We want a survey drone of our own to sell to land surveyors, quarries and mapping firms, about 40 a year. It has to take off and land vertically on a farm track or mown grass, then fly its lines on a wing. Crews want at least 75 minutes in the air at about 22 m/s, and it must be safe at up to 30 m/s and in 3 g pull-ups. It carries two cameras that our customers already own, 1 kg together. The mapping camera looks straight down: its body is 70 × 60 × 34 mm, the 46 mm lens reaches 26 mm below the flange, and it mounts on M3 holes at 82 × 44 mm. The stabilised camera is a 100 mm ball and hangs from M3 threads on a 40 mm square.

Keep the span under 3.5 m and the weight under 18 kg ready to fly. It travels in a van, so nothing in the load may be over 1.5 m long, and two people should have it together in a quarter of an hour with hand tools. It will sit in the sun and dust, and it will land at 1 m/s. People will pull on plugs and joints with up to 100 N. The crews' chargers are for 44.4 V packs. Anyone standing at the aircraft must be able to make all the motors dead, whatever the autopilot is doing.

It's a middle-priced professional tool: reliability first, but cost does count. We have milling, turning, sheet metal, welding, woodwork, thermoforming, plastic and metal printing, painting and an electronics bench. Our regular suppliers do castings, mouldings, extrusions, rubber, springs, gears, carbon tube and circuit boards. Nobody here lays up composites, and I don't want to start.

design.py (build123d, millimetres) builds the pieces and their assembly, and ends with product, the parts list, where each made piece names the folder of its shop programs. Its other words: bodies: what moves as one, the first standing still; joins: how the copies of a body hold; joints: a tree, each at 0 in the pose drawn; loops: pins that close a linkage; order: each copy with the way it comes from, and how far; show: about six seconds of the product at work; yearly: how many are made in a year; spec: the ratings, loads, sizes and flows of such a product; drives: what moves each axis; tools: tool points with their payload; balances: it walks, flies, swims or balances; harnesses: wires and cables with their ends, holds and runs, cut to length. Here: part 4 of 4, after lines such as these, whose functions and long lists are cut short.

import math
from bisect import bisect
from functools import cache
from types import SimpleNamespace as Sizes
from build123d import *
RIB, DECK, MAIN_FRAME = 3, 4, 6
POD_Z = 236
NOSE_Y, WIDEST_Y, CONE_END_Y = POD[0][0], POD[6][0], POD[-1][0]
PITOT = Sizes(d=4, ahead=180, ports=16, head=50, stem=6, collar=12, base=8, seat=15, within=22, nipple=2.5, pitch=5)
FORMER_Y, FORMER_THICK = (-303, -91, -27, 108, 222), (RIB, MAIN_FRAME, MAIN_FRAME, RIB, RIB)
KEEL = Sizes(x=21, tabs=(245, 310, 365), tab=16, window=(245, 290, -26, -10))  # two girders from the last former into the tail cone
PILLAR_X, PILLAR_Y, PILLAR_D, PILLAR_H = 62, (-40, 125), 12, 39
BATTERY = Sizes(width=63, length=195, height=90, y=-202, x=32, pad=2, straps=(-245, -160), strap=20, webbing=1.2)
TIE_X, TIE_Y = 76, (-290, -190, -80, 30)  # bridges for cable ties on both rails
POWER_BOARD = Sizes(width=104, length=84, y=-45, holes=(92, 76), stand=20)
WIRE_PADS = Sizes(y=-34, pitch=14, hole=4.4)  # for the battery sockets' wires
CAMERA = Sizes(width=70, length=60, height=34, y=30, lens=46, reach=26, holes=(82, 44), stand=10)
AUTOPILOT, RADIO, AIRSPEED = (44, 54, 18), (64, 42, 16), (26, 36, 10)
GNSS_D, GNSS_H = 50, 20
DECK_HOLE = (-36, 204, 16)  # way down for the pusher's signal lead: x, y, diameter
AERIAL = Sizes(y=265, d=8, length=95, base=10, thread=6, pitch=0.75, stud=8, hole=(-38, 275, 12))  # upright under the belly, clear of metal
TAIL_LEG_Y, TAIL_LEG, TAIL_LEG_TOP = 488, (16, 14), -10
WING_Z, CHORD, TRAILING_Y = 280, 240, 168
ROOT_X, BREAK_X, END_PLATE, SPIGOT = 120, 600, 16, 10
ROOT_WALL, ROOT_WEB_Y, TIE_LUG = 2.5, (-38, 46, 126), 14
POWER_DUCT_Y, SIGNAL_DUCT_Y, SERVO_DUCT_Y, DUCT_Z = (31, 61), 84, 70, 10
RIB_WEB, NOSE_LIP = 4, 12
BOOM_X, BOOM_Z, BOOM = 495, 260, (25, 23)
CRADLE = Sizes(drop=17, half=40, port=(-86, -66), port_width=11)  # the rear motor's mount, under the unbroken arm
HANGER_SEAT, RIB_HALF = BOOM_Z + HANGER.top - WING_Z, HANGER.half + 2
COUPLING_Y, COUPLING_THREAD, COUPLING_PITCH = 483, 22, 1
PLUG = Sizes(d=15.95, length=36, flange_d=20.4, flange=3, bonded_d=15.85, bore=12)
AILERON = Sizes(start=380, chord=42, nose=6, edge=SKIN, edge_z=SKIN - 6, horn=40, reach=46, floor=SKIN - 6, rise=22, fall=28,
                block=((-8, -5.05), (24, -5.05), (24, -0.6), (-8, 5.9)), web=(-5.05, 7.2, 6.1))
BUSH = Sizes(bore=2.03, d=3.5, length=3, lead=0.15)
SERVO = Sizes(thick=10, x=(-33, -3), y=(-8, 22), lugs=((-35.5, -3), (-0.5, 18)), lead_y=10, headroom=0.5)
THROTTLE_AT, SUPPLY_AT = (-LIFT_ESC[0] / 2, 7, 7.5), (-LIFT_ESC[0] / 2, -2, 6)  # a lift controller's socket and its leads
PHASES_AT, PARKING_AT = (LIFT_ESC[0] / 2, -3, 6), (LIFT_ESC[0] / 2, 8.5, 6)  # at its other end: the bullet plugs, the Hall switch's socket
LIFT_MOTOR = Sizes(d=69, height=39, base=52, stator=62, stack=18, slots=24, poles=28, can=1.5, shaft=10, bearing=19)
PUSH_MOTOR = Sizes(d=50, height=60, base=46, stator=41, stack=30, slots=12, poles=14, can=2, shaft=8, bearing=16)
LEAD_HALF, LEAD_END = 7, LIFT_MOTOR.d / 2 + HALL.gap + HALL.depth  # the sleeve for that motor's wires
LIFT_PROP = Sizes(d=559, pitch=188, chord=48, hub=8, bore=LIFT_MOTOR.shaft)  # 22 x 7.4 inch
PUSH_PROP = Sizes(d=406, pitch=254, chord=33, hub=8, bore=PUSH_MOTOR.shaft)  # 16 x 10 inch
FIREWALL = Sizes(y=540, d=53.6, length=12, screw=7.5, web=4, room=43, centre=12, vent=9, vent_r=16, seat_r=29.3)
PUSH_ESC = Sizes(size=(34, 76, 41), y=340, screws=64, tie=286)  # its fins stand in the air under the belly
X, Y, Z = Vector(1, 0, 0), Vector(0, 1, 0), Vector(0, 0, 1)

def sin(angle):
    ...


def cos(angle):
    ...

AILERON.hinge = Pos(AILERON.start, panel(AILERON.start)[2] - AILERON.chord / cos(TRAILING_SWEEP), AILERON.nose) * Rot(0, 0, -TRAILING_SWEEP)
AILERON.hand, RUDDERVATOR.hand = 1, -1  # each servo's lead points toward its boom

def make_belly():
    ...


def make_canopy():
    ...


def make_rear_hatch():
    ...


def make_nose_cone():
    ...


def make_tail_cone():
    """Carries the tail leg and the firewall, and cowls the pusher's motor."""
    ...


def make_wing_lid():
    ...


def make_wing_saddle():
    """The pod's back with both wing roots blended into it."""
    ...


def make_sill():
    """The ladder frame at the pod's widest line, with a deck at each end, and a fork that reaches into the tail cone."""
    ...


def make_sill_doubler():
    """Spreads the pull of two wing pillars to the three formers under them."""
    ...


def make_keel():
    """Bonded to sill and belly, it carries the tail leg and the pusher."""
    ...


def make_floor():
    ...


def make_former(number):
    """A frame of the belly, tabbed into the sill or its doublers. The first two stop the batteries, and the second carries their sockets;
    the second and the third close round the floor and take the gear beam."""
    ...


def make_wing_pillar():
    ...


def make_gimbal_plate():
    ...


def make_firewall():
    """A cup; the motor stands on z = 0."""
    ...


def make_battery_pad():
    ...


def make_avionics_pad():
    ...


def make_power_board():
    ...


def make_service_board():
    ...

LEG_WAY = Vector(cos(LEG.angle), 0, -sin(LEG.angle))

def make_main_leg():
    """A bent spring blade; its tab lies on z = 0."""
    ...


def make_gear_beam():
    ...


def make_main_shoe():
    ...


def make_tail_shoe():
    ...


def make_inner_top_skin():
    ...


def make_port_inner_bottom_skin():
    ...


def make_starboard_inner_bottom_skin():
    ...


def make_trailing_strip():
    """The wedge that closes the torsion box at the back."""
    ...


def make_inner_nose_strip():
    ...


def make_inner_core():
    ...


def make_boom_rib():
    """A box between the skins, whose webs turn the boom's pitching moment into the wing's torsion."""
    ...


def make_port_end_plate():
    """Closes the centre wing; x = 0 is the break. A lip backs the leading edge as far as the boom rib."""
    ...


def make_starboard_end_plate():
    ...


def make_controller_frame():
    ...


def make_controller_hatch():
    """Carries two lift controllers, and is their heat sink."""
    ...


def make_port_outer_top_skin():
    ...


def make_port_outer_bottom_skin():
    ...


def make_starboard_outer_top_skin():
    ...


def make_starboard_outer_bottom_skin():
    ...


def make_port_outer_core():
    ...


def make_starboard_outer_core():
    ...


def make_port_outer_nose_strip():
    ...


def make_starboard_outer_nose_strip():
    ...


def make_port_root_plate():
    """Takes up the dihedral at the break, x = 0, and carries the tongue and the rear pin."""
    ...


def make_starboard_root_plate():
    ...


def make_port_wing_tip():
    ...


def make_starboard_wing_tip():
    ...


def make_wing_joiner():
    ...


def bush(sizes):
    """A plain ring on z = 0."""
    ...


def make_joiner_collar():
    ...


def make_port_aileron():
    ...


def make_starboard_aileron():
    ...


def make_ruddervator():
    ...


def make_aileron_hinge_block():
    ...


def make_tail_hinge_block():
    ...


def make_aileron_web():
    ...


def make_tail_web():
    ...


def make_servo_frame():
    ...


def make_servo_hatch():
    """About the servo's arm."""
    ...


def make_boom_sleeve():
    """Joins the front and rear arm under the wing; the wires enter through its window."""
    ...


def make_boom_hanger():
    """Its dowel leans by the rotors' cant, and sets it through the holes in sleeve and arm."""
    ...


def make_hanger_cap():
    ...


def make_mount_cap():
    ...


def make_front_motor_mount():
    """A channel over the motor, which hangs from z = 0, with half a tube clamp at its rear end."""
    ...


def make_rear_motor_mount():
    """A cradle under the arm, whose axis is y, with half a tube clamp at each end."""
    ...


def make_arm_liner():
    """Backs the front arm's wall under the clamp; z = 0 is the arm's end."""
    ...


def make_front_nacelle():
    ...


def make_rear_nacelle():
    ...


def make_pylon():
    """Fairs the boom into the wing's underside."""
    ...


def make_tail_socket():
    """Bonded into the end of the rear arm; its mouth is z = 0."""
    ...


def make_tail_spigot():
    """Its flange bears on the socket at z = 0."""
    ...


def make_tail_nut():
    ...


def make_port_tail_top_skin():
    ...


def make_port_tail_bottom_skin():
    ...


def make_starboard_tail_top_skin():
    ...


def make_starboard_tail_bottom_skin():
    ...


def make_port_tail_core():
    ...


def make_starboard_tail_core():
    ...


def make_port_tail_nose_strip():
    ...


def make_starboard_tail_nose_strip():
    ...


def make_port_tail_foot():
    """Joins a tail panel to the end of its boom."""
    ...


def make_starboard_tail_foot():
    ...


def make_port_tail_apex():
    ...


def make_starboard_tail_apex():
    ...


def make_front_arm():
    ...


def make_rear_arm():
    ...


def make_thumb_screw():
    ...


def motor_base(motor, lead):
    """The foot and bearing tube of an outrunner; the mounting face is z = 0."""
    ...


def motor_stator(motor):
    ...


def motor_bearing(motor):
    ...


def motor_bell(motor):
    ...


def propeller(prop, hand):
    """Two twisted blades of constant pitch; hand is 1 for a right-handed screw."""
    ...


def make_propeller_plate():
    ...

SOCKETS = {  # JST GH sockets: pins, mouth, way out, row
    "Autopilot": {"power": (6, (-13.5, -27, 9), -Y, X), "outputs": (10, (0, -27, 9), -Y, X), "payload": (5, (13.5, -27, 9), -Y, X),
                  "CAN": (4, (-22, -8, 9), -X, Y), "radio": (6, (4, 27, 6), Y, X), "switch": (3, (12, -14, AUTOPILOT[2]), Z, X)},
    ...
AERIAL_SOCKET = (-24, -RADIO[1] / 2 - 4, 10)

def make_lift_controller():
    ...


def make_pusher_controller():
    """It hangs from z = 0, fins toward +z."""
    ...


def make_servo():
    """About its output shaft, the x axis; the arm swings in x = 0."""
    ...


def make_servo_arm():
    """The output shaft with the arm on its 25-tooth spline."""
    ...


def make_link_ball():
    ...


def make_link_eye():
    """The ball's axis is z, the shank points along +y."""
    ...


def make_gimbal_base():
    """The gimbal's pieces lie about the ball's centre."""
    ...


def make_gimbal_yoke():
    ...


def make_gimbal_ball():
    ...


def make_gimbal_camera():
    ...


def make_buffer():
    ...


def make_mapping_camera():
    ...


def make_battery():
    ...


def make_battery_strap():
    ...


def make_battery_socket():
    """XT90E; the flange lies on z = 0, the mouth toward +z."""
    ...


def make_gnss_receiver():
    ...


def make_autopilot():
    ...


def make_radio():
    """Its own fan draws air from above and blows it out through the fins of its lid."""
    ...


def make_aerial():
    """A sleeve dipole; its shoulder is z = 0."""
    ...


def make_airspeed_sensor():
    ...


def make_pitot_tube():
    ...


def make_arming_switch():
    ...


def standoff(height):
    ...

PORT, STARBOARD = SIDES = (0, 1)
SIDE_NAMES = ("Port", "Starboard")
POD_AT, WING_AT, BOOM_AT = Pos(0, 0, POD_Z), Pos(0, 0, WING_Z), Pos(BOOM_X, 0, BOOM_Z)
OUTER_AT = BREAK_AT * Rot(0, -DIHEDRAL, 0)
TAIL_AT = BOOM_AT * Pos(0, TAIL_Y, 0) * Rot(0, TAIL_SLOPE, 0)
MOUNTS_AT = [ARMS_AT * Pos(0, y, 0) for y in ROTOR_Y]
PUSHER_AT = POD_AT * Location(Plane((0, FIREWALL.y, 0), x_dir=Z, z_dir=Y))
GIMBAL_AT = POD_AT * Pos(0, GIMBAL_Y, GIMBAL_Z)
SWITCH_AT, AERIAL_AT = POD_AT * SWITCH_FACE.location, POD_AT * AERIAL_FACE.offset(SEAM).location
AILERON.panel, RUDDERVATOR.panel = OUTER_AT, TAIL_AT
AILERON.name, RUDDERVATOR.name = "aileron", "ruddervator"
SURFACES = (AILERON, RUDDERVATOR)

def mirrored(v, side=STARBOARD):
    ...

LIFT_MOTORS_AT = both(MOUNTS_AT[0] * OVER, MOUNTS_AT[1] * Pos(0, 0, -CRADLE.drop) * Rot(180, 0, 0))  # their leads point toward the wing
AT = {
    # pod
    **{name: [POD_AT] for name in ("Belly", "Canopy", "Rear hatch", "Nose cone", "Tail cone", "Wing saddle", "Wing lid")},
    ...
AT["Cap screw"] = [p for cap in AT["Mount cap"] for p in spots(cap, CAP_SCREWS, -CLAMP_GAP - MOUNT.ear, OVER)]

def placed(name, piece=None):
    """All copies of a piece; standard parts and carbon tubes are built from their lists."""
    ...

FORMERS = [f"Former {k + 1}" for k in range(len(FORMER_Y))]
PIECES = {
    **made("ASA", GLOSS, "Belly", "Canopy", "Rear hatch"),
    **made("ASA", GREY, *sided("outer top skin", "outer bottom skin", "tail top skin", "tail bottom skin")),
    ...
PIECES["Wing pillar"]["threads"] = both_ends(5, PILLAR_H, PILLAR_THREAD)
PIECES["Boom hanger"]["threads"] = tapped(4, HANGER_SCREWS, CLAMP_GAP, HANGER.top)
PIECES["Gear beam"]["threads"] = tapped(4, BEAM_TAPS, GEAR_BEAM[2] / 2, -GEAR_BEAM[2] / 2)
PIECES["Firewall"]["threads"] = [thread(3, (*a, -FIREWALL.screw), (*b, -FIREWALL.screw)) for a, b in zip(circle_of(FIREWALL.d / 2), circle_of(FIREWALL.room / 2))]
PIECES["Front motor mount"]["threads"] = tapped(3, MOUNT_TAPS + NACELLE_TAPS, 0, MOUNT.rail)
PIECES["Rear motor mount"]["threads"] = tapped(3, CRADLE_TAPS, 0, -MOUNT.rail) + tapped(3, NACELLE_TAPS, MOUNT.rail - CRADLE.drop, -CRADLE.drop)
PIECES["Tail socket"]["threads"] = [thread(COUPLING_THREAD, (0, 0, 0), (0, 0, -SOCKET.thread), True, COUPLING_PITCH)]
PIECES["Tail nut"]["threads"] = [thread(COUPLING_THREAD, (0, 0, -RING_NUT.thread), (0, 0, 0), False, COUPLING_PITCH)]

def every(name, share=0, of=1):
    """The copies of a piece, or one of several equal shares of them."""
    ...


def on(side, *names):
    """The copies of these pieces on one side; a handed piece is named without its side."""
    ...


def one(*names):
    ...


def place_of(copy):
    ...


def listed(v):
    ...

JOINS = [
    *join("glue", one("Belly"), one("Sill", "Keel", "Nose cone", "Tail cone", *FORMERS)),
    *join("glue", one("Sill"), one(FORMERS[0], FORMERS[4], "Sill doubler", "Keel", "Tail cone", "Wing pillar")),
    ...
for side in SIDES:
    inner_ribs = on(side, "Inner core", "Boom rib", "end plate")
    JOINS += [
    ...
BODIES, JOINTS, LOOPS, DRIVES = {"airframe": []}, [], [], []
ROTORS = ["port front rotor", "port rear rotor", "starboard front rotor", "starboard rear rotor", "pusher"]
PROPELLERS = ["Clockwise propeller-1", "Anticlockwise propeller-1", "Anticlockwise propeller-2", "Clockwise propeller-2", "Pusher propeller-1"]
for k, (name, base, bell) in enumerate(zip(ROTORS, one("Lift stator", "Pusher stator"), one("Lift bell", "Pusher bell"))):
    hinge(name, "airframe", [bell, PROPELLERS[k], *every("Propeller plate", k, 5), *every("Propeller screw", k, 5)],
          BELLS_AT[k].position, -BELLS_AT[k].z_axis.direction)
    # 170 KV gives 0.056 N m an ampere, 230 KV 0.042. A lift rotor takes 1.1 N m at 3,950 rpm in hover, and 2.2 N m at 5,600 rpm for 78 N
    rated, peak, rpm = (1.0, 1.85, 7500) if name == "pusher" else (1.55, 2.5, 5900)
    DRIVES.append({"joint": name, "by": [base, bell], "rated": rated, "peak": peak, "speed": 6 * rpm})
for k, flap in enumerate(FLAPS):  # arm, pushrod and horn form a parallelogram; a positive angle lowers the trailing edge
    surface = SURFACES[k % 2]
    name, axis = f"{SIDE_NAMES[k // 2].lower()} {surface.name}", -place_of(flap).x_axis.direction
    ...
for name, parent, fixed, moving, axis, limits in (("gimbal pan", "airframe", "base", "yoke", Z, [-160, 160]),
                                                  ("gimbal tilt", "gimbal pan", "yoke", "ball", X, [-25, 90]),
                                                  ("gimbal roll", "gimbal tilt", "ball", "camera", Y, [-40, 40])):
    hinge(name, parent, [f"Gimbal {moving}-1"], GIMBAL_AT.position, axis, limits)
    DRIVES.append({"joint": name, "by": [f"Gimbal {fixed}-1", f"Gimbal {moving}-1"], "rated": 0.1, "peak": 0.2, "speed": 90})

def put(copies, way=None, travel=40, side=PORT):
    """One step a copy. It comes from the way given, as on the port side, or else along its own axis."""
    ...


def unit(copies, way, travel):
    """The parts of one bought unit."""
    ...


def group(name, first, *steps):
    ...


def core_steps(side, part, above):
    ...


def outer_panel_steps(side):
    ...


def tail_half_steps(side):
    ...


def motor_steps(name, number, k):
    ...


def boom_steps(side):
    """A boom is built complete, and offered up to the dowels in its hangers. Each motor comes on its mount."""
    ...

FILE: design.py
def centre_wing_steps(side):
    hangers = [step for hanger, dowel in zip(on(side, "Boom hanger"), on(side, "Hanger dowel"))
               for step in (*group(f"pinned {hanger}", [hanger], put([dowel])), *put([f"@pinned {hanger}"], -Z))]
    return [
        *put(on(side, "Boom rib", "end plate"), X, 200, side), *put(on(side, "Lock insert")),
        *put(on(side, "inner bottom skin"), -Z), *put(on(side, "Controller frame"), Y + Z * 3), *put(on(side, "Trailing strip"), Z),
        *group(f"{SIDE_NAMES[side]} controllers", on(side, "Controller hatch"), put(on(side, "Lift controller", "Lift controller screw"))),
        *put([f"@{SIDE_NAMES[side]} controllers"], -Z), *put(on(side, "Controller hatch screw")),
        *hangers, *put(on(side, "Rib screw")), *boom_steps(side), *core_steps(side, "Inner", Z), *put(on(side, "Inner top skin"), Z),
        *put(on(side, "Front nacelle", "Rear nacelle", "Nacelle screw"), travel=60)]


INSERTS, STANDOFF_SCREWS = one("Hatch insert"), one("Standoff screw")
ORDER = [
    {"put": ["Belly-1"]}, *put(one("Aerial", "Aerial nut")),
    *group("frame", one("Floor"),
           put(one(FORMERS[0]), -Y), put(one(FORMERS[1], "Gear beam", FORMERS[2]), Y, 220), put(one(FORMERS[3]), -Z, 70),
           put(one("Long standoff") + every("Short standoff", 0, 2) + STANDOFF_SCREWS[:8]),
           group("sill", one("Sill"), put(one("Sill doubler", FORMERS[4], "Keel"), -Z),
                 put(one("Wing pillar", "Pillar washer", "Pillar screw", "Buffer", "Buffer lower screw") + every("Short standoff", 1, 2) + STANDOFF_SCREWS[8:])),
           put(["@sill"], Z, 130), group("tail cone", one("Tail cone"), put([INSERTS[3]])), put(["@tail cone"], Y, 100)),
    *put(["@frame"], Z, 100),
    *group("nose", one("Nose cone"), put([INSERTS[0], *one("Pitot tube", "Arming switch")]), put(one("Switch nut"), travel=15)), *put(["@nose"], Z, 80),
    *put(one("Tail leg", "Tail shoe") + ["Rubber foot-3"], -Z, 50),
    *put(["Main leg-1"], -LEG_WAY, 260), *put(["Main leg-2"], -LEG_WAY, 260, STARBOARD), *put(one("Leg screw"), travel=80),
    *put(["Main shoe-1"], LEG_WAY), *put(["Main shoe-2"], LEG_WAY, side=STARBOARD), *put(one("Rubber foot")[:2], -Z, 10),
    *group("pusher motor", one("Firewall"), motor_steps("Pusher", 0, 4)), *put(["@pusher motor"], Y, 80), *put(one("Firewall screw")),
    *put(one("Pusher controller", "Pusher controller screw"), travel=60),
    *put(one("Power board", "Mapping camera", "Service board", "Board screw", "Avionics pad", "Autopilot", "Radio", "GNSS receiver", "Airspeed sensor"), travel=130),
    *put(one("Battery socket", "Socket screw", "Socket nut"), travel=25),
    *put(one("Gimbal plate", "Buffer upper screw")), *unit(one("Gimbal base", "Gimbal yoke", "Gimbal ball", "Gimbal camera"), -Z, 100),
    *put(one("Gimbal screw")),
    *group("centre wing", one("Wing saddle"), put(INSERTS[1:3] + INSERTS[4:]), put(one("Main spar", "Rear spar"), travel=760),
           centre_wing_steps(PORT), centre_wing_steps(STARBOARD)),
    *put(["@centre wing"], Z, 120), *put(one("Wing washer", "Wing bolt"), travel=50),
    *outer_panel_steps(PORT), *outer_panel_steps(STARBOARD),
    *tail_half_steps(PORT), *tail_half_steps(STARBOARD),
    *group("tail", ["@Port tail"], put(["@Starboard tail"], -X), put(one("Apex screw"))), *put(["@tail"], Y, 60),
    *put(one("Battery pad", "Battery"), travel=130), *[{"put": [strap], "in_place": "tied"} for strap in one("Battery strap")],
    *put(one("Wing lid", "Rear hatch", "Canopy"), travel=100), *put(one("Hatch screw", "Canopy screw")),
    *put(PROPELLERS + one("Propeller plate", "Propeller screw"), travel=25),
]


# ---------------------------------------------------------------- show

def flight(lift, push, roll=0, pitch=0, yaw=0, pan=0, tilt=0):
    """Turns of the lift rotors and of the pusher so far, and the angles of the surfaces and of the gimbal."""
    return {**{name: way * 360 * lift for name, way in zip(ROTORS, (-1, 1, 1, -1))}, "pusher": 360 * push,
            "port aileron servo": roll, "starboard aileron servo": -roll, "port ruddervator servo": pitch + yaw,
            "starboard ruddervator servo": pitch - yaw, "gimbal pan": pan, "gimbal tilt": tilt, "gimbal roll": -roll}


SHOW = [
    {"move": flight(4, 0, tilt=30), "seconds": 1.5, "steady": True},  # hover
    {"move": flight(7, 3, pitch=-24, tilt=45), "seconds": 1.2, "steady": True},  # transition
    {"move": flight(7, 7, roll=22, yaw=18, pan=90, tilt=60), "seconds": 1.2, "steady": True},  # turn onto the strip
    {"move": flight(7, 11, roll=-22, yaw=-18, pan=-90, tilt=90), "seconds": 1.2, "steady": True},  # survey, and turn back
    {"move": flight(11, 12), "seconds": 1.5, "steady": True},  # land
]


# ---------------------------------------------------------------- wiring

# Rails
#   BUS, 44.4 V: two 12S packs in parallel, each through its own plug and 80 A fuse. Hover takes 50 A, transition 90 A, cruise 11 A,
#     and all five motors at full power 176 A for seconds: 25, 45, 6 and 88 A in each XT90.
#   Five branches from BUS, in AWG12 silicone wire (38 A): a 30 A fuse for each lift controller (12.5 A in hover, 34 A for seconds), 40 A for the pusher's.
#   FEED, 44.4 V: to the service board from both packs, ahead of their main fuses, each through a 4 A fuse and a diode.
#     The flight controls so outlast a shorted drive, both main fuses, or the loss of either pack.
#   PORT_7V4 and STBD_7V4, 5 A each: regulators on the service board, for the aileron and the ruddervator servo of that side.
#   +12V, 2.2 A: regulator on the service board, for gimbal, mapping camera and radio.
#   +5V, 1 A: regulator on the service board, for the autopilot and through it GNSS receiver and airspeed sensor.
# Drivers and inputs
#   Lift motors: one 60 A controller each in the centre wing (harnesses "... power", "... phases", "... wing signals"); it brakes and parks the rotor.
#     The motor's Hall switch tells it when the blades lie along the boom, through a screened lead in the phases' braid, which also brings the switch 5 V.
#     Supply and phase leads slide in the ducts of the core, and unplug at the power board, at the controller and at the motor.
#   Pusher: an 80 A controller in the belly ("Pusher power", "Pusher phases", "Pusher signal").
#   Servos: driver and position sensor in the case ("... wing signals", then "... aileron" and "... ruddervator" beyond the field joints).
# Gimbal: drivers and encoders inside, commanded over a serial line.
#   Mapping camera: trigger and exposure pulse ("Camera").
#   Airspeed sensor and GNSS receiver with compass: one CAN bus ("Airspeed", "GNSS"). Radio: a serial port ("Radio", "Radio power", "Aerial").
#   Total and static pressure reach the airspeed sensor through a hose each.
# Stop circuit
#   At "safe", one pole of the arming switch grounds STOP, and diodes on the service board hold all five throttle lines low, whatever the
#   autopilot does; its other pole tells the autopilot. The radio's stop command ends the same signals. The battery plugs, which isolate
#   everything, lie under the canopy, and that opens by hand.

VOLTS, HOVER_AMPS, PHASE_AMPS, PACK_AMPS, SERVO_AMPS = 44.4, 12.5, 21, 45, 1.5
PREFIX = ("PORT", "STBD")


def wing_pins(side):
    aileron, rail, tail, front, rear = (f"{PREFIX[side]}_{net}" for net in ("AILERON", "7V4", "TAIL", "FRONT", "REAR"))
    return aileron, rail, rail, front, rear, tail, "GND", "GND", "GND", "GND"


THROTTLES = (*(f"{side}_{rotor}" for side in PREFIX for rotor in ("FRONT", "REAR")), "PUSHER")
FEED_PINS, GIMBAL_PINS = ("FEED", "CURRENT", "GND", "VOLTAGE"), ("+12V", "+12V", "GIMBAL_TX", "GIMBAL_RX", "GND", "GND")
VIDEO_CORES = {"VIDEO_TXP": "orange", "VIDEO_TXN": "white", "VIDEO_RXP": "green", "VIDEO_RXN": "yellow", "SCREEN": "black"}
CAN_PINS, RADIO_PINS = ("+5V", "CAN_H", "CAN_L", "GND"), ("+5V", "RADIO_TX", "RADIO_RX", "CTS", "RTS", "GND")  # Pixhawk connector standard DS-009
OUTPUT_PINS = (*(f"{side}_{net}" for side in PREFIX for net in ("REAR_PWM", "FRONT_PWM", "AILERON", "TAIL")), "PUSHER_PWM", "GND")
POWER_PLUGS = {  # kind, x, y, angle, nets
    "J1": ("wire pads", WIRE_PADS.pitch, WIRE_PADS.y, 180, ("PORT_PACK", "GND")),
    "J2": ("wire pads", -WIRE_PADS.pitch, WIRE_PADS.y, 0, ("STBD_PACK", "GND")),
    **{f"J{k}": ("XT60", x, 31, 90, ("GND", f"{drive}_BUS")) for k, (x, drive) in enumerate(zip((36, 18, -36, -18, 0), THROTTLES), 3)},
    "J8": ("Micro-Fit", 44, 6, 0, FEED_PINS)}  # its latch faces bare board
SERVICE_PLUGS = {
    "J1": ("Micro-Fit", 0, -53, 0, FEED_PINS), "J2": ("Micro-Fit", 27, -53, 0, wing_pins(PORT)), "J3": ("Micro-Fit", -27, -53, 0, wing_pins(STARBOARD)),
    "J4": ("JST GH", -32, 54, 0, ("PUSHER", "GND")), "J5": ("JST GH", -16, 54, 0, ("+5V", "+5V", "CURRENT", "VOLTAGE", "GND", "GND")),
    "J6": ("JST GH", 0, 54, 0, OUTPUT_PINS), "J7": ("JST GH", 16, 54, 0, ("GIMBAL_TX", "GIMBAL_RX", "TRIGGER", "EXPOSURE", "GND")),
    "J8": ("JST GH", 33, -41, 0, (*GIMBAL_PINS, "STOP", "GND")), "J9": ("JST GH", 11, -41, 0, ("+12V", "TRIGGER", "EXPOSURE", "GND")),
    "J10": ("JST GH", 32, 54, 0, ("+12V", "+12V", "GND", "GND"))}
BOARD_PLUGS = {"Power board-1": POWER_PLUGS, "Service board-1": SERVICE_PLUGS}
POWER, SERVICE = BOARD_PLUGS
HARNESSES = []


def point_of(place, *at):
    return (place * Pos(*at)).position


def board_end(board, ref, **more):
    return {"board": board, "ref": ref, **more}


def free_end(copy, by, at, out, row, place=Location(), side=PORT, **more):
    """A wire's end on a copy, given in the coordinates of a place on the port side."""
    out, row = (mirrored(point_of(place, way) - place.position, side) for way in (out, row))
    return {"on": copy, "by": by, "at": listed(mirrored(point_of(place, at), side)), "out": listed(out), "row": listed(row), **more}


def socket_end(name, socket, number=0, **more):
    pins, at, out, row = SOCKETS[name][socket]
    return free_end(f"{name}-{number + 1}", f"JST GH {pins}", at, out, row, AT[name][number], **more)


def breakout(at, along, side):
    """Where a braid ends, and its wires part."""
    return {"at": listed(mirrored(at, side)), "along": listed(mirrored(along, side))}


def glued(copy, at, along, side=PORT):
    """A dab of silicone that holds a run."""
    return {"by": "glue", "on": copy, "at": listed(mirrored(at, side)), "along": listed(mirrored(along, side))}


def along_rail(side):
    """Four ties on a rail of the sill, from aft forward, and the lengths between them."""
    ties = [{"tie": "Sill-1", "at": listed(mirrored((TIE_X, y, ON_DECK), side)), "along": [0, -1, 0]} for y in TIE_Y]
    return [step for k in (3, 2, 1) for step in (ties[k], TIE_Y[k] - TIE_Y[k - 1] + 1)] + ties[:1]


def led(holds, side, *steps):
    """A run of ends, free lengths, points as on the port side, and holds, which are added to the harness's."""
    def entry(step):
        if isinstance(step, dict):
            holds[f"h{len(holds) + 1}"] = step
            return f"h{len(holds)}"
        return step if isinstance(step, (str, int)) else [round(c, 1) for c in mirrored(step, side)]

    return [entry(step) for step in steps]


def wire(net, start, end, size, amps):
    supply = net.startswith("+") or net.endswith(("7V4", "BUS", "FEED", "PACK"))
    power = supply or net.startswith(("GND", "PHASE"))
    return [net, start, end, f"{size} {'red' if supply else 'black' if power else 'white'}", amps if power else 0.01]


def lead(name, after, start, end, way, nets, size, amps, cover="twisted", side=PORT):
    """A harness with two ends, wired pin to pin."""
    holds = {}
    HARNESSES.append({"name": name, "after": after, "ends": {"a": start, "b": end}, "holds": holds,
                      "runs": [{"via": led(holds, side, "a", *way, "b"), **({"cover": cover} if cover else {})}],
                      "wires": [wire(net, f"a.{pin}", f"b.{pin}", size, amps) for pin, net in enumerate(nets, 1)]})


def phases(name):
    return [f"PHASE_{name.upper().replace(' ', '_')}_{phase}" for phase in "UVW"]


THIN, PHASE_WIRE, SUPPLY_WIRE = "AWG26 PTFE", "AWG14 silicone", "AWG12 silicone"
PARKING_CORES = {"HALL_5V": "red", "HALL": "white", "HALL_GND": "black"}  # the screen's drain wire is the return
DUCT, ON_DECK, UNDER_DECK = WING_Z + DUCT_Z, POD_Z + DECK / 2 + 3, POD_Z - DECK / 2 - 5
RIB_X = BOOM_X - RIB_HALF + RIB_WEB / 2
SERVICE_LOOP = [point_of(BOOM_AT, 7 * sin(90 * k), 305 + 10 * k, 7 * cos(90 * k)) for k in range(12)]  # lets the tail's plug be drawn out
LAST_IN_POD = one("Gimbal screw")[-1]

for side in SIDES:
    title, pins = SIDE_NAMES[side], wing_pins(side)
    pack, socket = POWER_PLUGS[f"J{side + 1}"][4], f"Battery socket-{side + 1}"
    lead(f"{title} battery", "Battery strap-2",
         free_end(f"Battery-{side + 1}", "lead", (0, 20 - BATTERY.length / 2, BATTERY.height + 7), Y, -X, AT["Battery"][0], side, pitch=8),
         free_end(socket, "XT90", (0, 0, 3), Z, -X, AT["Battery socket"][0], side, keyed="either socket will do"),
         [175], pack, "AWG10 silicone", PACK_AMPS, None, side)
    lead(f"{title} battery socket", LAST_IN_POD, free_end(socket, "solder", (0, 0, -16), -Z, -X, AT["Battery socket"][0], side, pitch=11),
         board_end(POWER, f"J{side + 1}", out=[0, 0, 1]), [105, (18, -58, 272)], pack, "AWG10 silicone", PACK_AMPS, None, side)

    boom_on, (wing_closed,), throttles = on(side, "Hanger screw")[-1], on(side, "Inner top skin"), {}
    for k, (which, y, way) in enumerate(zip(("front", "rear"), POWER_DUCT_Y, (-1, 1))):
        name, controller, ref = f"{title} {which}", f"Lift controller-{2 * side + k + 1}", f"J{3 + 2 * side + k}"
        x = abs(POWER_PLUGS[ref][1])
        tie = {"tie": "Wing saddle-1", "at": listed(mirrored((PILLAR_X - TIE_LUG / 2, y, 287), side)), "along": listed(mirrored(X, side))}  # under the lid
        lead(f"{name} power", wing_closed, board_end(POWER, ref, after="@centre wing", keyed="each lead is labelled with its socket"),
             free_end(controller, "lead", SUPPLY_AT, -X, Y, place_of(controller), pitch=5),
             [(88, 128)[k], (x, -8, 254), (x, y - 18, 272), tie, 229, (ROOT_X, y, DUCT), (200, y, DUCT - 3)],
             POWER_PLUGS[ref][4], SUPPLY_WIRE, HOVER_AMPS, side=side)
        port = [point_of(MOUNTS_AT[1], 0, sum(CRADLE.port) / 2 + along, z) for along, z in ((-25, -2), (0, -12))] if way > 0 else []
        *to_port, fork = port or [point_of(MOUNTS_AT[0], 0, LEAD_END + 40, -3)]
        drive, holds = 2 * side + k, {"wing": breakout((380, y, DUCT - 3), X, side), "nacelle": breakout(fork, (-Y, (0, 1, -0.4))[k], side)}
        HARNESSES.append({
            "name": f"{name} phases", "after": f"@drive {drive + 1}", "holds": holds,
            "ends": {"a": free_end(controller, "bullet", PHASES_AT, X, Y, place_of(controller), pitch=6, after=boom_on),
                     "b": free_end(f"Lift motor base-{drive + 1}", "bullet", (0, LEAD_END, 2.75), Y, X, LIFT_MOTORS_AT[k], side, pitch=5),
                     "input": socket_end("Lift controller", "parking", drive, after=boom_on, keyed="it goes with the phases beside it"),
                     "switch": socket_end("Lift motor base", "parking", drive, keyed="it goes with the phases beside it")},
            "runs": [["a", 27, "wing"], ["input", 39, "wing"], ["nacelle", (26, 24)[k], "b"], ["nacelle", 37, "switch"],
                     {"via": led(holds, side, "wing", (464, 376)[k], (400, y, DUCT - 3), (RIB_X, y, DUCT), (BOOM_X - 4, y - 6 * way, WING_Z),
                                 (BOOM_X, y + 2 * way, BOOM_Z + 2), (BOOM_X, y + 35 * way, BOOM_Z - 4), *to_port, "nacelle"), "cover": "braid"}],
            "wires": [wire(net, f"a.{pin}", f"b.{pin}", PHASE_WIRE, PHASE_AMPS) for pin, net in enumerate(phases(name), 1)],
            "cables": [{"kind": "2x0.08 screened PTFE cable with drain wire", "d": 1.9, "from": "input", "to": "switch",
                        "cores": [[f"{PREFIX[side]}_{which.upper()}_{net}", str(pin), str(pin), colour, 0.01]
                                  for pin, (net, colour) in enumerate(PARKING_CORES.items(), 1)]}]})
        throttles[which] = free_end(controller, "JST PA 2", THROTTLE_AT, -X, Y, place_of(controller))

    joints = {"aileron": ((BREAK_X, 70, DUCT - 2), X, Y, "end plate", "root plate"),
              "ruddervator": ((BOOM_X, COUPLING_Y - PLUG.length, BOOM_Z), Y, X, "Tail socket", "Tail spigot")}
    inline = {}
    for surface, pin in zip(SURFACES, (0, 5)):
        at, way, row, inner, outer = joints[surface.name]
        k, name = 2 * side + SURFACES.index(surface), f"{title} {surface.name}"
        inline[surface.name] = free_end(*on(side, inner), "Micro-Fit 1x3", at, -way, row, side=side, mates=f"{name}.a")
        if surface is AILERON:
            way_in = [395, point_of(OUTER_AT, 40, SERVO_DUCT_Y - 2, 6), point_of(OUTER_AT, 200, 58, 6), point_of(OUTER_AT, 330, 49, 6)]
        else:
            way_in = [635, (BOOM_X, COUPLING_Y, BOOM_Z), *(point_of(TAIL_AT, x, y, 0) for x, y in ((0, 0), (0, 48), (-12, 66), (-40, 71), (-160, 91)))]
        lead(name, every("Link nut", k, 4)[-1], free_end(*on(side, outer), "Micro-Fit 1x3", at, way, row, side=side, mates=f"{title} wing signals.{surface.name}"),
             free_end(f"Servo-{k + 1}", "lead", (SERVO.x[0], SERVO.lead_y, 0), -X, Y, AT["Servo"][k], pitch=1.3),
             way_in, (pins[pin], pins[1], "GND"), "AWG22 PTFE", SERVO_AMPS, side=side)

    targets = ("aileron.1", "aileron.2", "ruddervator.2", "front.1", "rear.1", "ruddervator.1", "aileron.3", "ruddervator.3", "front.2", "rear.2")
    holds = {name: glued(*on(side, "inner bottom skin"), (x, SIGNAL_DUCT_Y + aft, WING_Z + 4), X, side)
             for name, x, aft in (("inner", 229, 1), ("middle", 320, 2.5), ("outer", 439, 0))}
    HARNESSES.append({
        "name": f"{title} wing signals", "after": boom_on,
        "ends": {"board": board_end(SERVICE, f"J{side + 2}", after="@centre wing", fitted_in_place=True, keyed="each lead reaches its own side only"),
                 **throttles, **inline},
        "holds": holds,
        "runs": [{"via": led(holds, side, *steps), "cover": cover} for cover, *steps in (
            ("braid", "board", 120, (36, 76, 284), (PILLAR_X, 80, 288), glued("Wing saddle-1", (ROOT_X + 5, SIGNAL_DUCT_Y, DUCT - 4.5), X, side), 106, "inner"),
            ("twisted", "inner", (85, 98)[side], (246, 72, DUCT + 5), (254, throttles["front"]["at"][1] + 7, DUCT + 5), "front"),
            ("twisted", "inner", (60, 68)[side], (258, throttles["rear"]["at"][1] + 6, DUCT + 4), "rear"),
            ("twisted", "inner", 92, "middle", 121, "outer"),
            ("twisted", "outer", 80, glued(*on(side, "Boom rib"), (BOOM_X + RIB_HALF - RIB_WEB / 2, SIGNAL_DUCT_Y, DUCT - 4), X, side), 115, (550, 40, DUCT), "aileron"),
            ("braid", "outer", 520, (RIB_X, SIGNAL_DUCT_Y - 2, DUCT + 1), (BOOM_X - 6, 70, DUCT), (BOOM_X + 3, 66, WING_Z), (BOOM_X + 1, 74, BOOM_Z + 8),
             (BOOM_X, 110, BOOM_Z + 8), (BOOM_X, 270, BOOM_Z + 8), *SERVICE_LOOP, "ruddervator"))],
        "wires": [wire(net, f"board.{pin}", to, "AWG22 PTFE", 0.01 if to.startswith(tuple(throttles)) else SERVO_AMPS)
                  for pin, (net, to) in enumerate(zip(pins, targets), 1)]})

PUSH_ESC_Y, PUSH_ESC_Z = [PUSH_ESC.y + s * PUSH_ESC.size[1] / 2 for s in (-1, 1)], POD_Z - 14
lead("Pusher power", LAST_IN_POD, board_end(POWER, "J7", keyed="each lead is labelled with its socket"),
     free_end("Pusher controller-1", "lead", (0, PUSH_ESC_Y[0], UNDER_DECK), -Y, X, pitch=5),
     [362, (-2, -4, 250), (-20, 16, 246), (-44, 34, 232), (-44, 62, 218), (-20, FORMER_Y[3], 212), (0, FORMER_Y[4], 222),
      {"tie": "Sill-1", "at": [0, PUSH_ESC.tie, UNDER_DECK], "along": [0, 1, 0], "after": "@sill"}, 16], POWER_PLUGS["J7"][4], SUPPLY_WIRE, 20)
lead("Pusher phases", "Firewall screw-4", free_end("Pusher controller-1", "bullet", (0, PUSH_ESC_Y[1], PUSH_ESC_Z), Y, X, pitch=7),
     free_end("Pusher motor base-1", "lead", (FIREWALL.vent_r, 0, 0), -Z, Y, PUSHER_AT, pitch=2),
     [172, (0, 415, 221), (0, 436, 236), (0, 450, 252), (0, TAIL_LEG_Y, POD_Z + FIREWALL.vent_r)], phases("pusher"), PHASE_WIRE, 24, None)
lead("Pusher signal", LAST_IN_POD, board_end(SERVICE, "J4"), free_end("Pusher controller-1", "lead", (-10, PUSH_ESC_Y[0], PUSH_ESC_Z), -Y, X, pitch=1.3),
     [165, (-34, 193, 266), (*DECK_HOLE[:2], POD_Z), (-33, FORMER_Y[4], 222), (-KEEL.x, 253, 221), (-11, 280, 224)], SERVICE_PLUGS["J4"][4], THIN, 0.01)
lead("Service feed", LAST_IN_POD, board_end(POWER, "J8"), board_end(SERVICE, "J1"), [175, (46, -34, 246), (46, 0, 244), (22, 30, 248), (0, 58, 278)], FEED_PINS, "AWG20 silicone", 2.5)
for ref, socket, amps in (("J5", "power", 0.5), ("J6", "outputs", 0.1), ("J7", "payload", 0.1)):
    lead(f"Autopilot {socket}", LAST_IN_POD, board_end(SERVICE, ref), socket_end("Autopilot", socket),
         [65, (SERVICE_PLUGS[ref][1], 192, 270)], SERVICE_PLUGS[ref][4], THIN, amps)
lead("Camera", LAST_IN_POD, board_end(SERVICE, "J9"), socket_end("Mapping camera", "control"), [70, (11, 70, 272)], SERVICE_PLUGS["J9"][4], THIN, 0.5)
rail = along_rail(PORT)
holds = {"aft": rail[0], "fore": rail[-1], "deck": glued("Sill-1", (68, 160, ON_DECK), -Y)}
HARNESSES.append({
    "name": "Gimbal and arming", "after": LAST_IN_POD,
    "ends": {"board": board_end(SERVICE, "J8"), "gimbal": socket_end("Gimbal base", "control"), "autopilot": socket_end("Autopilot", "switch"),
             "switch": free_end("Arming switch-1", "lead", (0, 0, -12), -Z, X, SWITCH_AT, pitch=1.3),
             "video": socket_end("Gimbal base", "video"), "radio": socket_end("Radio", "video")},
    "holds": holds,
    "runs": [{"via": led(holds, PORT, *steps), **({"cover": cover} if cover else {})} for cover, *steps in (
        ("twisted", "board", 95, (48, 84, 268), "aft"), ("braid", "aft", *rail[1:-1], "fore"),
        ("twisted", "fore", 125, (55, -322, 262), (15, -342, 273), "gimbal"), (None, "fore", 150, (62, -335, 262), (25, -358, 284), "video"),
        ("twisted", "autopilot", 125, (24, 236, 268), (50, 215, 248), "deck"),
        (None, "radio", 66, (34, 290, 245), glued("Sill-1", (46, 255, ON_DECK), -Y), 100, "deck"),
        ("braid", "deck", 133, (73, PILLAR_Y[1], 243), "aft"),
        ("twisted", "fore", 145, (62, -380, 242), glued("Sill-1", (46, -430, ON_DECK), -Y), 115, (32, -468, 236), (14, -478, 222), "switch"))],
    "wires": [*(wire(net, f"board.{pin}", f"gimbal.{pin}", THIN, 0.5) for pin, net in enumerate(GIMBAL_PINS, 1)),
              *(wire(net, f"autopilot.{pin}", f"switch.{pin}", THIN, 0.02) for pin, net in enumerate(("+3V3", "LAMP", "ARM"), 1)),
              wire("STOP", "board.7", "switch.4", THIN, 0.02), wire("GND", "board.8", "switch.5", THIN, 0.02)],
    "cables": [{"kind": "2x2x0.08 screened twisted pairs with drain wire", "d": 3, "from": "video", "to": "radio",
                "cores": [[net, str(pin), str(pin), colour, 0.01] for pin, (net, colour) in enumerate(VIDEO_CORES.items(), 1)]}]})
lead("Airspeed", LAST_IN_POD, socket_end("Autopilot", "CAN"), socket_end("Airspeed sensor", "in"),
     [110, (-50, 225, 246), glued("Sill-1", (-68, 160, ON_DECK), -Y), 133, (-73, PILLAR_Y[1], 243), *along_rail(STARBOARD), 33], CAN_PINS, THIN, 0.3)
lead("GNSS", LAST_IN_POD, socket_end("Airspeed sensor", "out"), free_end("GNSS receiver-1", "lead", (-GNSS_D / 2, 0, 10), -X, Y, AT["GNSS receiver"][0], pitch=1),
     [105, (-58, -362, 264), (-45, -405, 254)], CAN_PINS, THIN, 0.2)
lead("Radio", LAST_IN_POD, socket_end("Autopilot", "radio"), socket_end("Radio", "serial"), [33], RADIO_PINS, THIN, 0.1)
lead("Radio power", LAST_IN_POD, board_end(SERVICE, "J10", keyed="red plug"), socket_end("Radio", "power"),
     [90, (33, 193, 268), (32, 225, 246), glued("Sill-1", (31, 250, ON_DECK), Y), 72], SERVICE_PLUGS["J10"][4], THIN, 0.4)
HARNESSES.append({
    "name": "Aerial", "after": LAST_IN_POD,
    "ends": {"aerial": free_end("Aerial-1", "lead", (0, 0, -AERIAL.stud), -Z, X, AERIAL_AT),
             "radio": free_end("Radio-1", "SMA", AERIAL_SOCKET, -Y, X, AT["Radio"][0])},
    "runs": [led({}, PORT, "aerial", 100, (-KEEL.x, AERIAL.y + 2, 218), (*AERIAL.hole[:2], POD_Z), "radio")],
    "cables": [{"kind": "coax RG178", "d": 1.8, "from": "aerial", "to": "radio"}]})
for name, x in (("Pitot hose", PITOT.pitch), ("Static hose", -PITOT.pitch)):
    holds = {}
    HARNESSES.append({
        "name": name, "after": LAST_IN_POD, "holds": holds,
        "ends": {"probe": free_end("Pitot tube-1", "fitting", (x / 2, NOSE_Y + PITOT.within, POD_Z), Y, X, after="Pitot tube-1"),
                 "sensor": free_end("Airspeed sensor-1", "fitting", (x, -AIRSPEED[1] / 2 - 5, AIRSPEED[2] / 2), -Y, X, AT["Airspeed sensor"][0])},
        "runs": [led(holds, PORT, "probe", 81, (x - 16, -456, 242), glued("Sill-1", (x - 32, -433, ON_DECK + 0.6), (-0.6, 0.8, 0)), 79, "sensor")],
        "cables": [{"kind": "silicone hose", "d": 4, "from": "probe", "to": "sensor"}]})


# ---------------------------------------------------------------- assembly

if __name__ == "__main__":
    assembly = Compound(children=[
        *placed("Belly", make_belly()),  # Belly
        *placed("Canopy", make_canopy()),  # Canopy
        *placed("Rear hatch", make_rear_hatch()),  # Rear hatch
        *placed("Nose cone", make_nose_cone()),  # Nose cone
        *placed("Tail cone", make_tail_cone()),  # Tail cone
        *placed("Wing saddle", make_wing_saddle()),  # Wing saddle
        *placed("Wing lid", make_wing_lid()),  # Wing lid
        *placed("Sill", make_sill()),  # Sill
        *placed("Floor", make_floor()),  # Floor
        *placed("Former 1", make_former(0)),  # Former 1
        *placed("Former 2", make_former(1)),  # Former 2
        *placed("Former 3", make_former(2)),  # Former 3
        *placed("Former 4", make_former(3)),  # Former 4
        *placed("Former 5", make_former(4)),  # Former 5
        *placed("Sill doubler", make_sill_doubler()),  # Sill doubler
        *placed("Keel", make_keel()),  # Keel
        *placed("Canopy screw", make_thumb_screw()),  # Canopy screw
        *placed("Hatch insert"),  # Hatch insert
        *placed("Hatch screw"),  # Hatch screw
        *placed("Wing pillar", make_wing_pillar()),  # Wing pillar
        *placed("Pillar screw"),  # Pillar screw
        *placed("Pillar washer"),  # Pillar washer
        *placed("Wing washer"),  # Wing washer
        *placed("Wing bolt"),  # Wing bolt
        *placed("Gear beam", make_gear_beam()),  # Gear beam
        *placed("Main leg", make_main_leg()),  # Main leg
        *placed("Leg screw"),  # Leg screw
        *placed("Main shoe", make_main_shoe()),  # Main shoe
        *placed("Tail leg"),  # Tail leg
        *placed("Tail shoe", make_tail_shoe()),  # Tail shoe
        *placed("Rubber foot"),  # Rubber foot
        *placed("Gimbal base", make_gimbal_base()),  # Gimbal base
        *placed("Gimbal yoke", make_gimbal_yoke()),  # Gimbal yoke
        *placed("Gimbal ball", make_gimbal_ball()),  # Gimbal ball
        *placed("Gimbal camera", make_gimbal_camera()),  # Gimbal camera
        *placed("Gimbal plate", make_gimbal_plate()),  # Gimbal plate
        *placed("Gimbal screw"),  # Gimbal screw
        *placed("Buffer", make_buffer()),  # Buffer
        *placed("Buffer lower screw"),  # Buffer lower screw
        *placed("Buffer upper screw"),  # Buffer upper screw
        *placed("Mapping camera", make_mapping_camera()),  # Mapping camera
        *placed("Battery pad", make_battery_pad()),  # Battery pad

        *placed("Battery", make_battery()),  # Battery
        *placed("Battery strap", make_battery_strap()),  # Battery strap
        *placed("Battery socket", make_battery_socket()),  # Battery socket
        *placed("Socket screw"),  # Socket screw
        *placed("Socket nut"),  # Socket nut
        *placed("Power board", make_power_board()),  # Power board
        *placed("Service board", make_service_board()),  # Service board
        *placed("Long standoff", standoff(POWER_BOARD.stand)),  # Long standoff
        *placed("Short standoff", standoff(CAMERA.stand)),  # Short standoff
        *placed("Standoff screw"),  # Standoff screw
        *placed("Board screw"),  # Board screw
        *placed("Avionics pad", make_avionics_pad()),  # Avionics pad
        *placed("Autopilot", make_autopilot()),  # Autopilot
        *placed("Radio", make_radio()),  # Radio
        *placed("Aerial", make_aerial()),  # Aerial
        *placed("Aerial nut"),  # Aerial nut
        *placed("GNSS receiver", make_gnss_receiver()),  # GNSS receiver
        *placed("Airspeed sensor", make_airspeed_sensor()),  # Airspeed sensor
        *placed("Pitot tube", make_pitot_tube()),  # Pitot tube
        *placed("Arming switch", make_arming_switch()),  # Arming switch
        *placed("Switch nut"),  # Switch nut
        *placed("Firewall", make_firewall()),  # Firewall
        *placed("Pusher motor base", motor_base(PUSH_MOTOR, False)),  # Pusher motor base
        *placed("Pusher stator", motor_stator(PUSH_MOTOR)),  # Pusher stator
        *placed("Pusher bearing", motor_bearing(PUSH_MOTOR)),  # Pusher bearing
        *placed("Pusher bell", motor_bell(PUSH_MOTOR)),  # Pusher bell
        *placed("Pusher propeller", propeller(PUSH_PROP, 1)),  # Pusher propeller
        *placed("Firewall screw"),  # Firewall screw
        *placed("Pusher controller", make_pusher_controller()),  # Pusher controller
        *placed("Pusher controller screw"),  # Pusher controller screw
        *placed("Main spar"),  # Main spar
        *placed("Rear spar"),  # Rear spar
        *placed("Inner top skin", make_inner_top_skin()),  # Inner top skin
        *placed("Port inner bottom skin", make_port_inner_bottom_skin()),  # Port inner bottom skin
        *placed("Starboard inner bottom skin", make_starboard_inner_bottom_skin()),  # Starboard inner bottom skin
        *placed("Inner core", make_inner_core()),  # Inner core
        *placed("Inner nose strip", make_inner_nose_strip()),  # Inner nose strip
        *placed("Trailing strip", make_trailing_strip()),  # Trailing strip
        *placed("Boom rib", make_boom_rib()),  # Boom rib
        *placed("Port end plate", make_port_end_plate()),  # Port end plate
        *placed("Starboard end plate", make_starboard_end_plate()),  # Starboard end plate
        *placed("Lock insert"),  # Lock insert
        *placed("Lock screw"),  # Lock screw
        *placed("Controller frame", make_controller_frame()),  # Controller frame
        *placed("Controller hatch", make_controller_hatch()),  # Controller hatch
        *placed("Controller hatch screw"),  # Controller hatch screw
        *placed("Lift controller", make_lift_controller()),  # Lift controller
        *placed("Lift controller screw"),  # Lift controller screw
        *placed("Port outer top skin", make_port_outer_top_skin()),  # Port outer top skin
        *placed("Starboard outer top skin", make_starboard_outer_top_skin()),  # Starboard outer top skin
        *placed("Port outer bottom skin", make_port_outer_bottom_skin()),  # Port outer bottom skin
        *placed("Starboard outer bottom skin", make_starboard_outer_bottom_skin()),  # Starboard outer bottom skin
        *placed("Port wing tip", make_port_wing_tip()),  # Port wing tip
        *placed("Starboard wing tip", make_starboard_wing_tip()),  # Starboard wing tip
        *placed("Port root plate", make_port_root_plate()),  # Port root plate
        *placed("Starboard root plate", make_starboard_root_plate()),  # Starboard root plate
        *placed("Port outer core", make_port_outer_core()),  # Port outer core
        *placed("Starboard outer core", make_starboard_outer_core()),  # Starboard outer core
        *placed("Port outer nose strip", make_port_outer_nose_strip()),  # Port outer nose strip
        *placed("Starboard outer nose strip", make_starboard_outer_nose_strip()),  # Starboard outer nose strip
        *placed("Joiner collar", make_joiner_collar()),  # Joiner collar
        *placed("Joiner pin"),  # Joiner pin
        *placed("Wing joiner", make_wing_joiner()),  # Wing joiner
        *placed("Outer spar"),  # Outer spar
        *placed("Tip spar"),  # Tip spar
        *placed("Rear pin"),  # Rear pin
        *placed("Port aileron", make_port_aileron()),  # Port aileron
        *placed("Starboard aileron", make_starboard_aileron()),  # Starboard aileron
        *placed("Ruddervator", make_ruddervator()),  # Ruddervator
        *placed("Surface spar"),  # Surface spar
        *placed("Aileron hinge block", make_aileron_hinge_block()),  # Aileron hinge block
        *placed("Tail hinge block", make_tail_hinge_block()),  # Tail hinge block
        *placed("Hinge pin"),  # Hinge pin
        *placed("Hinge bush", bush(BUSH)),  # Hinge bush
        *placed("Keeper screw"),  # Keeper screw
        *placed("Aileron web", make_aileron_web()),  # Aileron web
        *placed("Tail web", make_tail_web()),  # Tail web
        *placed("Servo frame", make_servo_frame()),  # Servo frame
        *placed("Servo hatch", make_servo_hatch()),  # Servo hatch
        *placed("Servo hatch screw"),  # Servo hatch screw
        *placed("Servo", make_servo()),  # Servo
        *placed("Servo arm", make_servo_arm()),  # Servo arm
        *placed("Servo screw"),  # Servo screw
        *placed("Link ball", make_link_ball()),  # Link ball
        *placed("Link eye", make_link_eye()),  # Link eye
        *placed("Link screw"),  # Link screw
        *placed("Link nut"),  # Link nut
        *placed("Pushrod nut"),  # Pushrod nut
        *placed("Aileron pushrod"),  # Aileron pushrod
        *placed("Tail pushrod"),  # Tail pushrod
        *placed("Boom sleeve", make_boom_sleeve()),  # Boom sleeve
        *placed("Pylon", make_pylon()),  # Pylon
        *placed("Boom hanger", make_boom_hanger()),  # Boom hanger
        *placed("Hanger cap", make_hanger_cap()),  # Hanger cap
        *placed("Rib screw"),  # Rib screw
        *placed("Hanger screw"),  # Hanger screw
        *placed("Front arm", make_front_arm()),  # Front arm
        *placed("Rear arm", make_rear_arm()),  # Rear arm
        *placed("Arm liner", make_arm_liner()),  # Arm liner
        *placed("Hanger dowel"),  # Hanger dowel
        *placed("Mount dowel"),  # Mount dowel
        *placed("Front motor mount", make_front_motor_mount()),  # Front motor mount
        *placed("Rear motor mount", make_rear_motor_mount()),  # Rear motor mount
        *placed("Front nacelle", make_front_nacelle()),  # Front nacelle
        *placed("Rear nacelle", make_rear_nacelle()),  # Rear nacelle
        *placed("Nacelle screw"),  # Nacelle screw
        *placed("Mount cap", make_mount_cap()),  # Mount cap
        *placed("Lift motor base", motor_base(LIFT_MOTOR, True)),  # Lift motor base
        *placed("Lift stator", motor_stator(LIFT_MOTOR)),  # Lift stator
        *placed("Lift bearing", motor_bearing(LIFT_MOTOR)),  # Lift bearing
        *placed("Lift bell", motor_bell(LIFT_MOTOR)),  # Lift bell
        *placed("Motor screw"),  # Motor screw
        *placed("Clockwise propeller", propeller(LIFT_PROP, -1)),  # Clockwise propeller
        *placed("Anticlockwise propeller", propeller(LIFT_PROP, 1)),  # Anticlockwise propeller
        *placed("Propeller plate", make_propeller_plate()),  # Propeller plate
        *placed("Propeller screw"),  # Propeller screw
        *placed("Tail socket", make_tail_socket()),  # Tail socket
        *placed("Tail spigot", make_tail_spigot()),  # Tail spigot
        *placed("Tail nut", make_tail_nut()),  # Tail nut
        *placed("Coupling O-ring"),  # Coupling O-ring
        *placed("Tail boom"),  # Tail boom
        *placed("Port tail top skin", make_port_tail_top_skin()),  # Port tail top skin
        *placed("Starboard tail top skin", make_starboard_tail_top_skin()),  # Starboard tail top skin
        *placed("Port tail bottom skin", make_port_tail_bottom_skin()),  # Port tail bottom skin
        *placed("Starboard tail bottom skin", make_starboard_tail_bottom_skin()),  # Starboard tail bottom skin
        *placed("Port tail foot", make_port_tail_foot()),  # Port tail foot
        *placed("Starboard tail foot", make_starboard_tail_foot()),  # Starboard tail foot
        *placed("Port tail apex", make_port_tail_apex()),  # Port tail apex
        *placed("Starboard tail apex", make_starboard_tail_apex()),  # Starboard tail apex
        *placed("Port tail core", make_port_tail_core()),  # Port tail core
        *placed("Starboard tail core", make_starboard_tail_core()),  # Starboard tail core
        *placed("Port tail nose strip", make_port_tail_nose_strip()),  # Port tail nose strip
        *placed("Starboard tail nose strip", make_starboard_tail_nose_strip()),  # Starboard tail nose strip
        *placed("Tail spar"),  # Tail spar
        *placed("Apex pin"),  # Apex pin
        *placed("Apex insert"),  # Apex insert
        *placed("Apex screw"),  # Apex screw
        *placed("Cap screw"),  # Cap screw
    ])

product = {
    "name": "Fixed-wing VTOL survey drone",
    "yearly": 40,
    "pieces": PIECES,
    "bodies": BODIES,
    "joins": JOINS,
    "joints": JOINTS,
    "loops": LOOPS,
    "drives": DRIVES,
    "tools": [{"on": "Sill-1", "at": listed(GIMBAL_AT.position), "payload_kg": 1}],
    "balances": True,
    "harnesses": HARNESSES,
    "order": ORDER,
    "show": SHOW,
    "spec": {"size": [3100, None, None], "grams": 15000, "volts": VOLTS,
             "loads": [{"on": "Front motor mount-1", "newtons": 78, "way": [0, 0, 1], "at": listed(MOUNTS_AT[0].position)},  # full thrust
                       {"on": "Firewall-1", "newtons": 50, "way": [0, -1, 0], "at": listed(PUSHER_AT.position)}]},
}
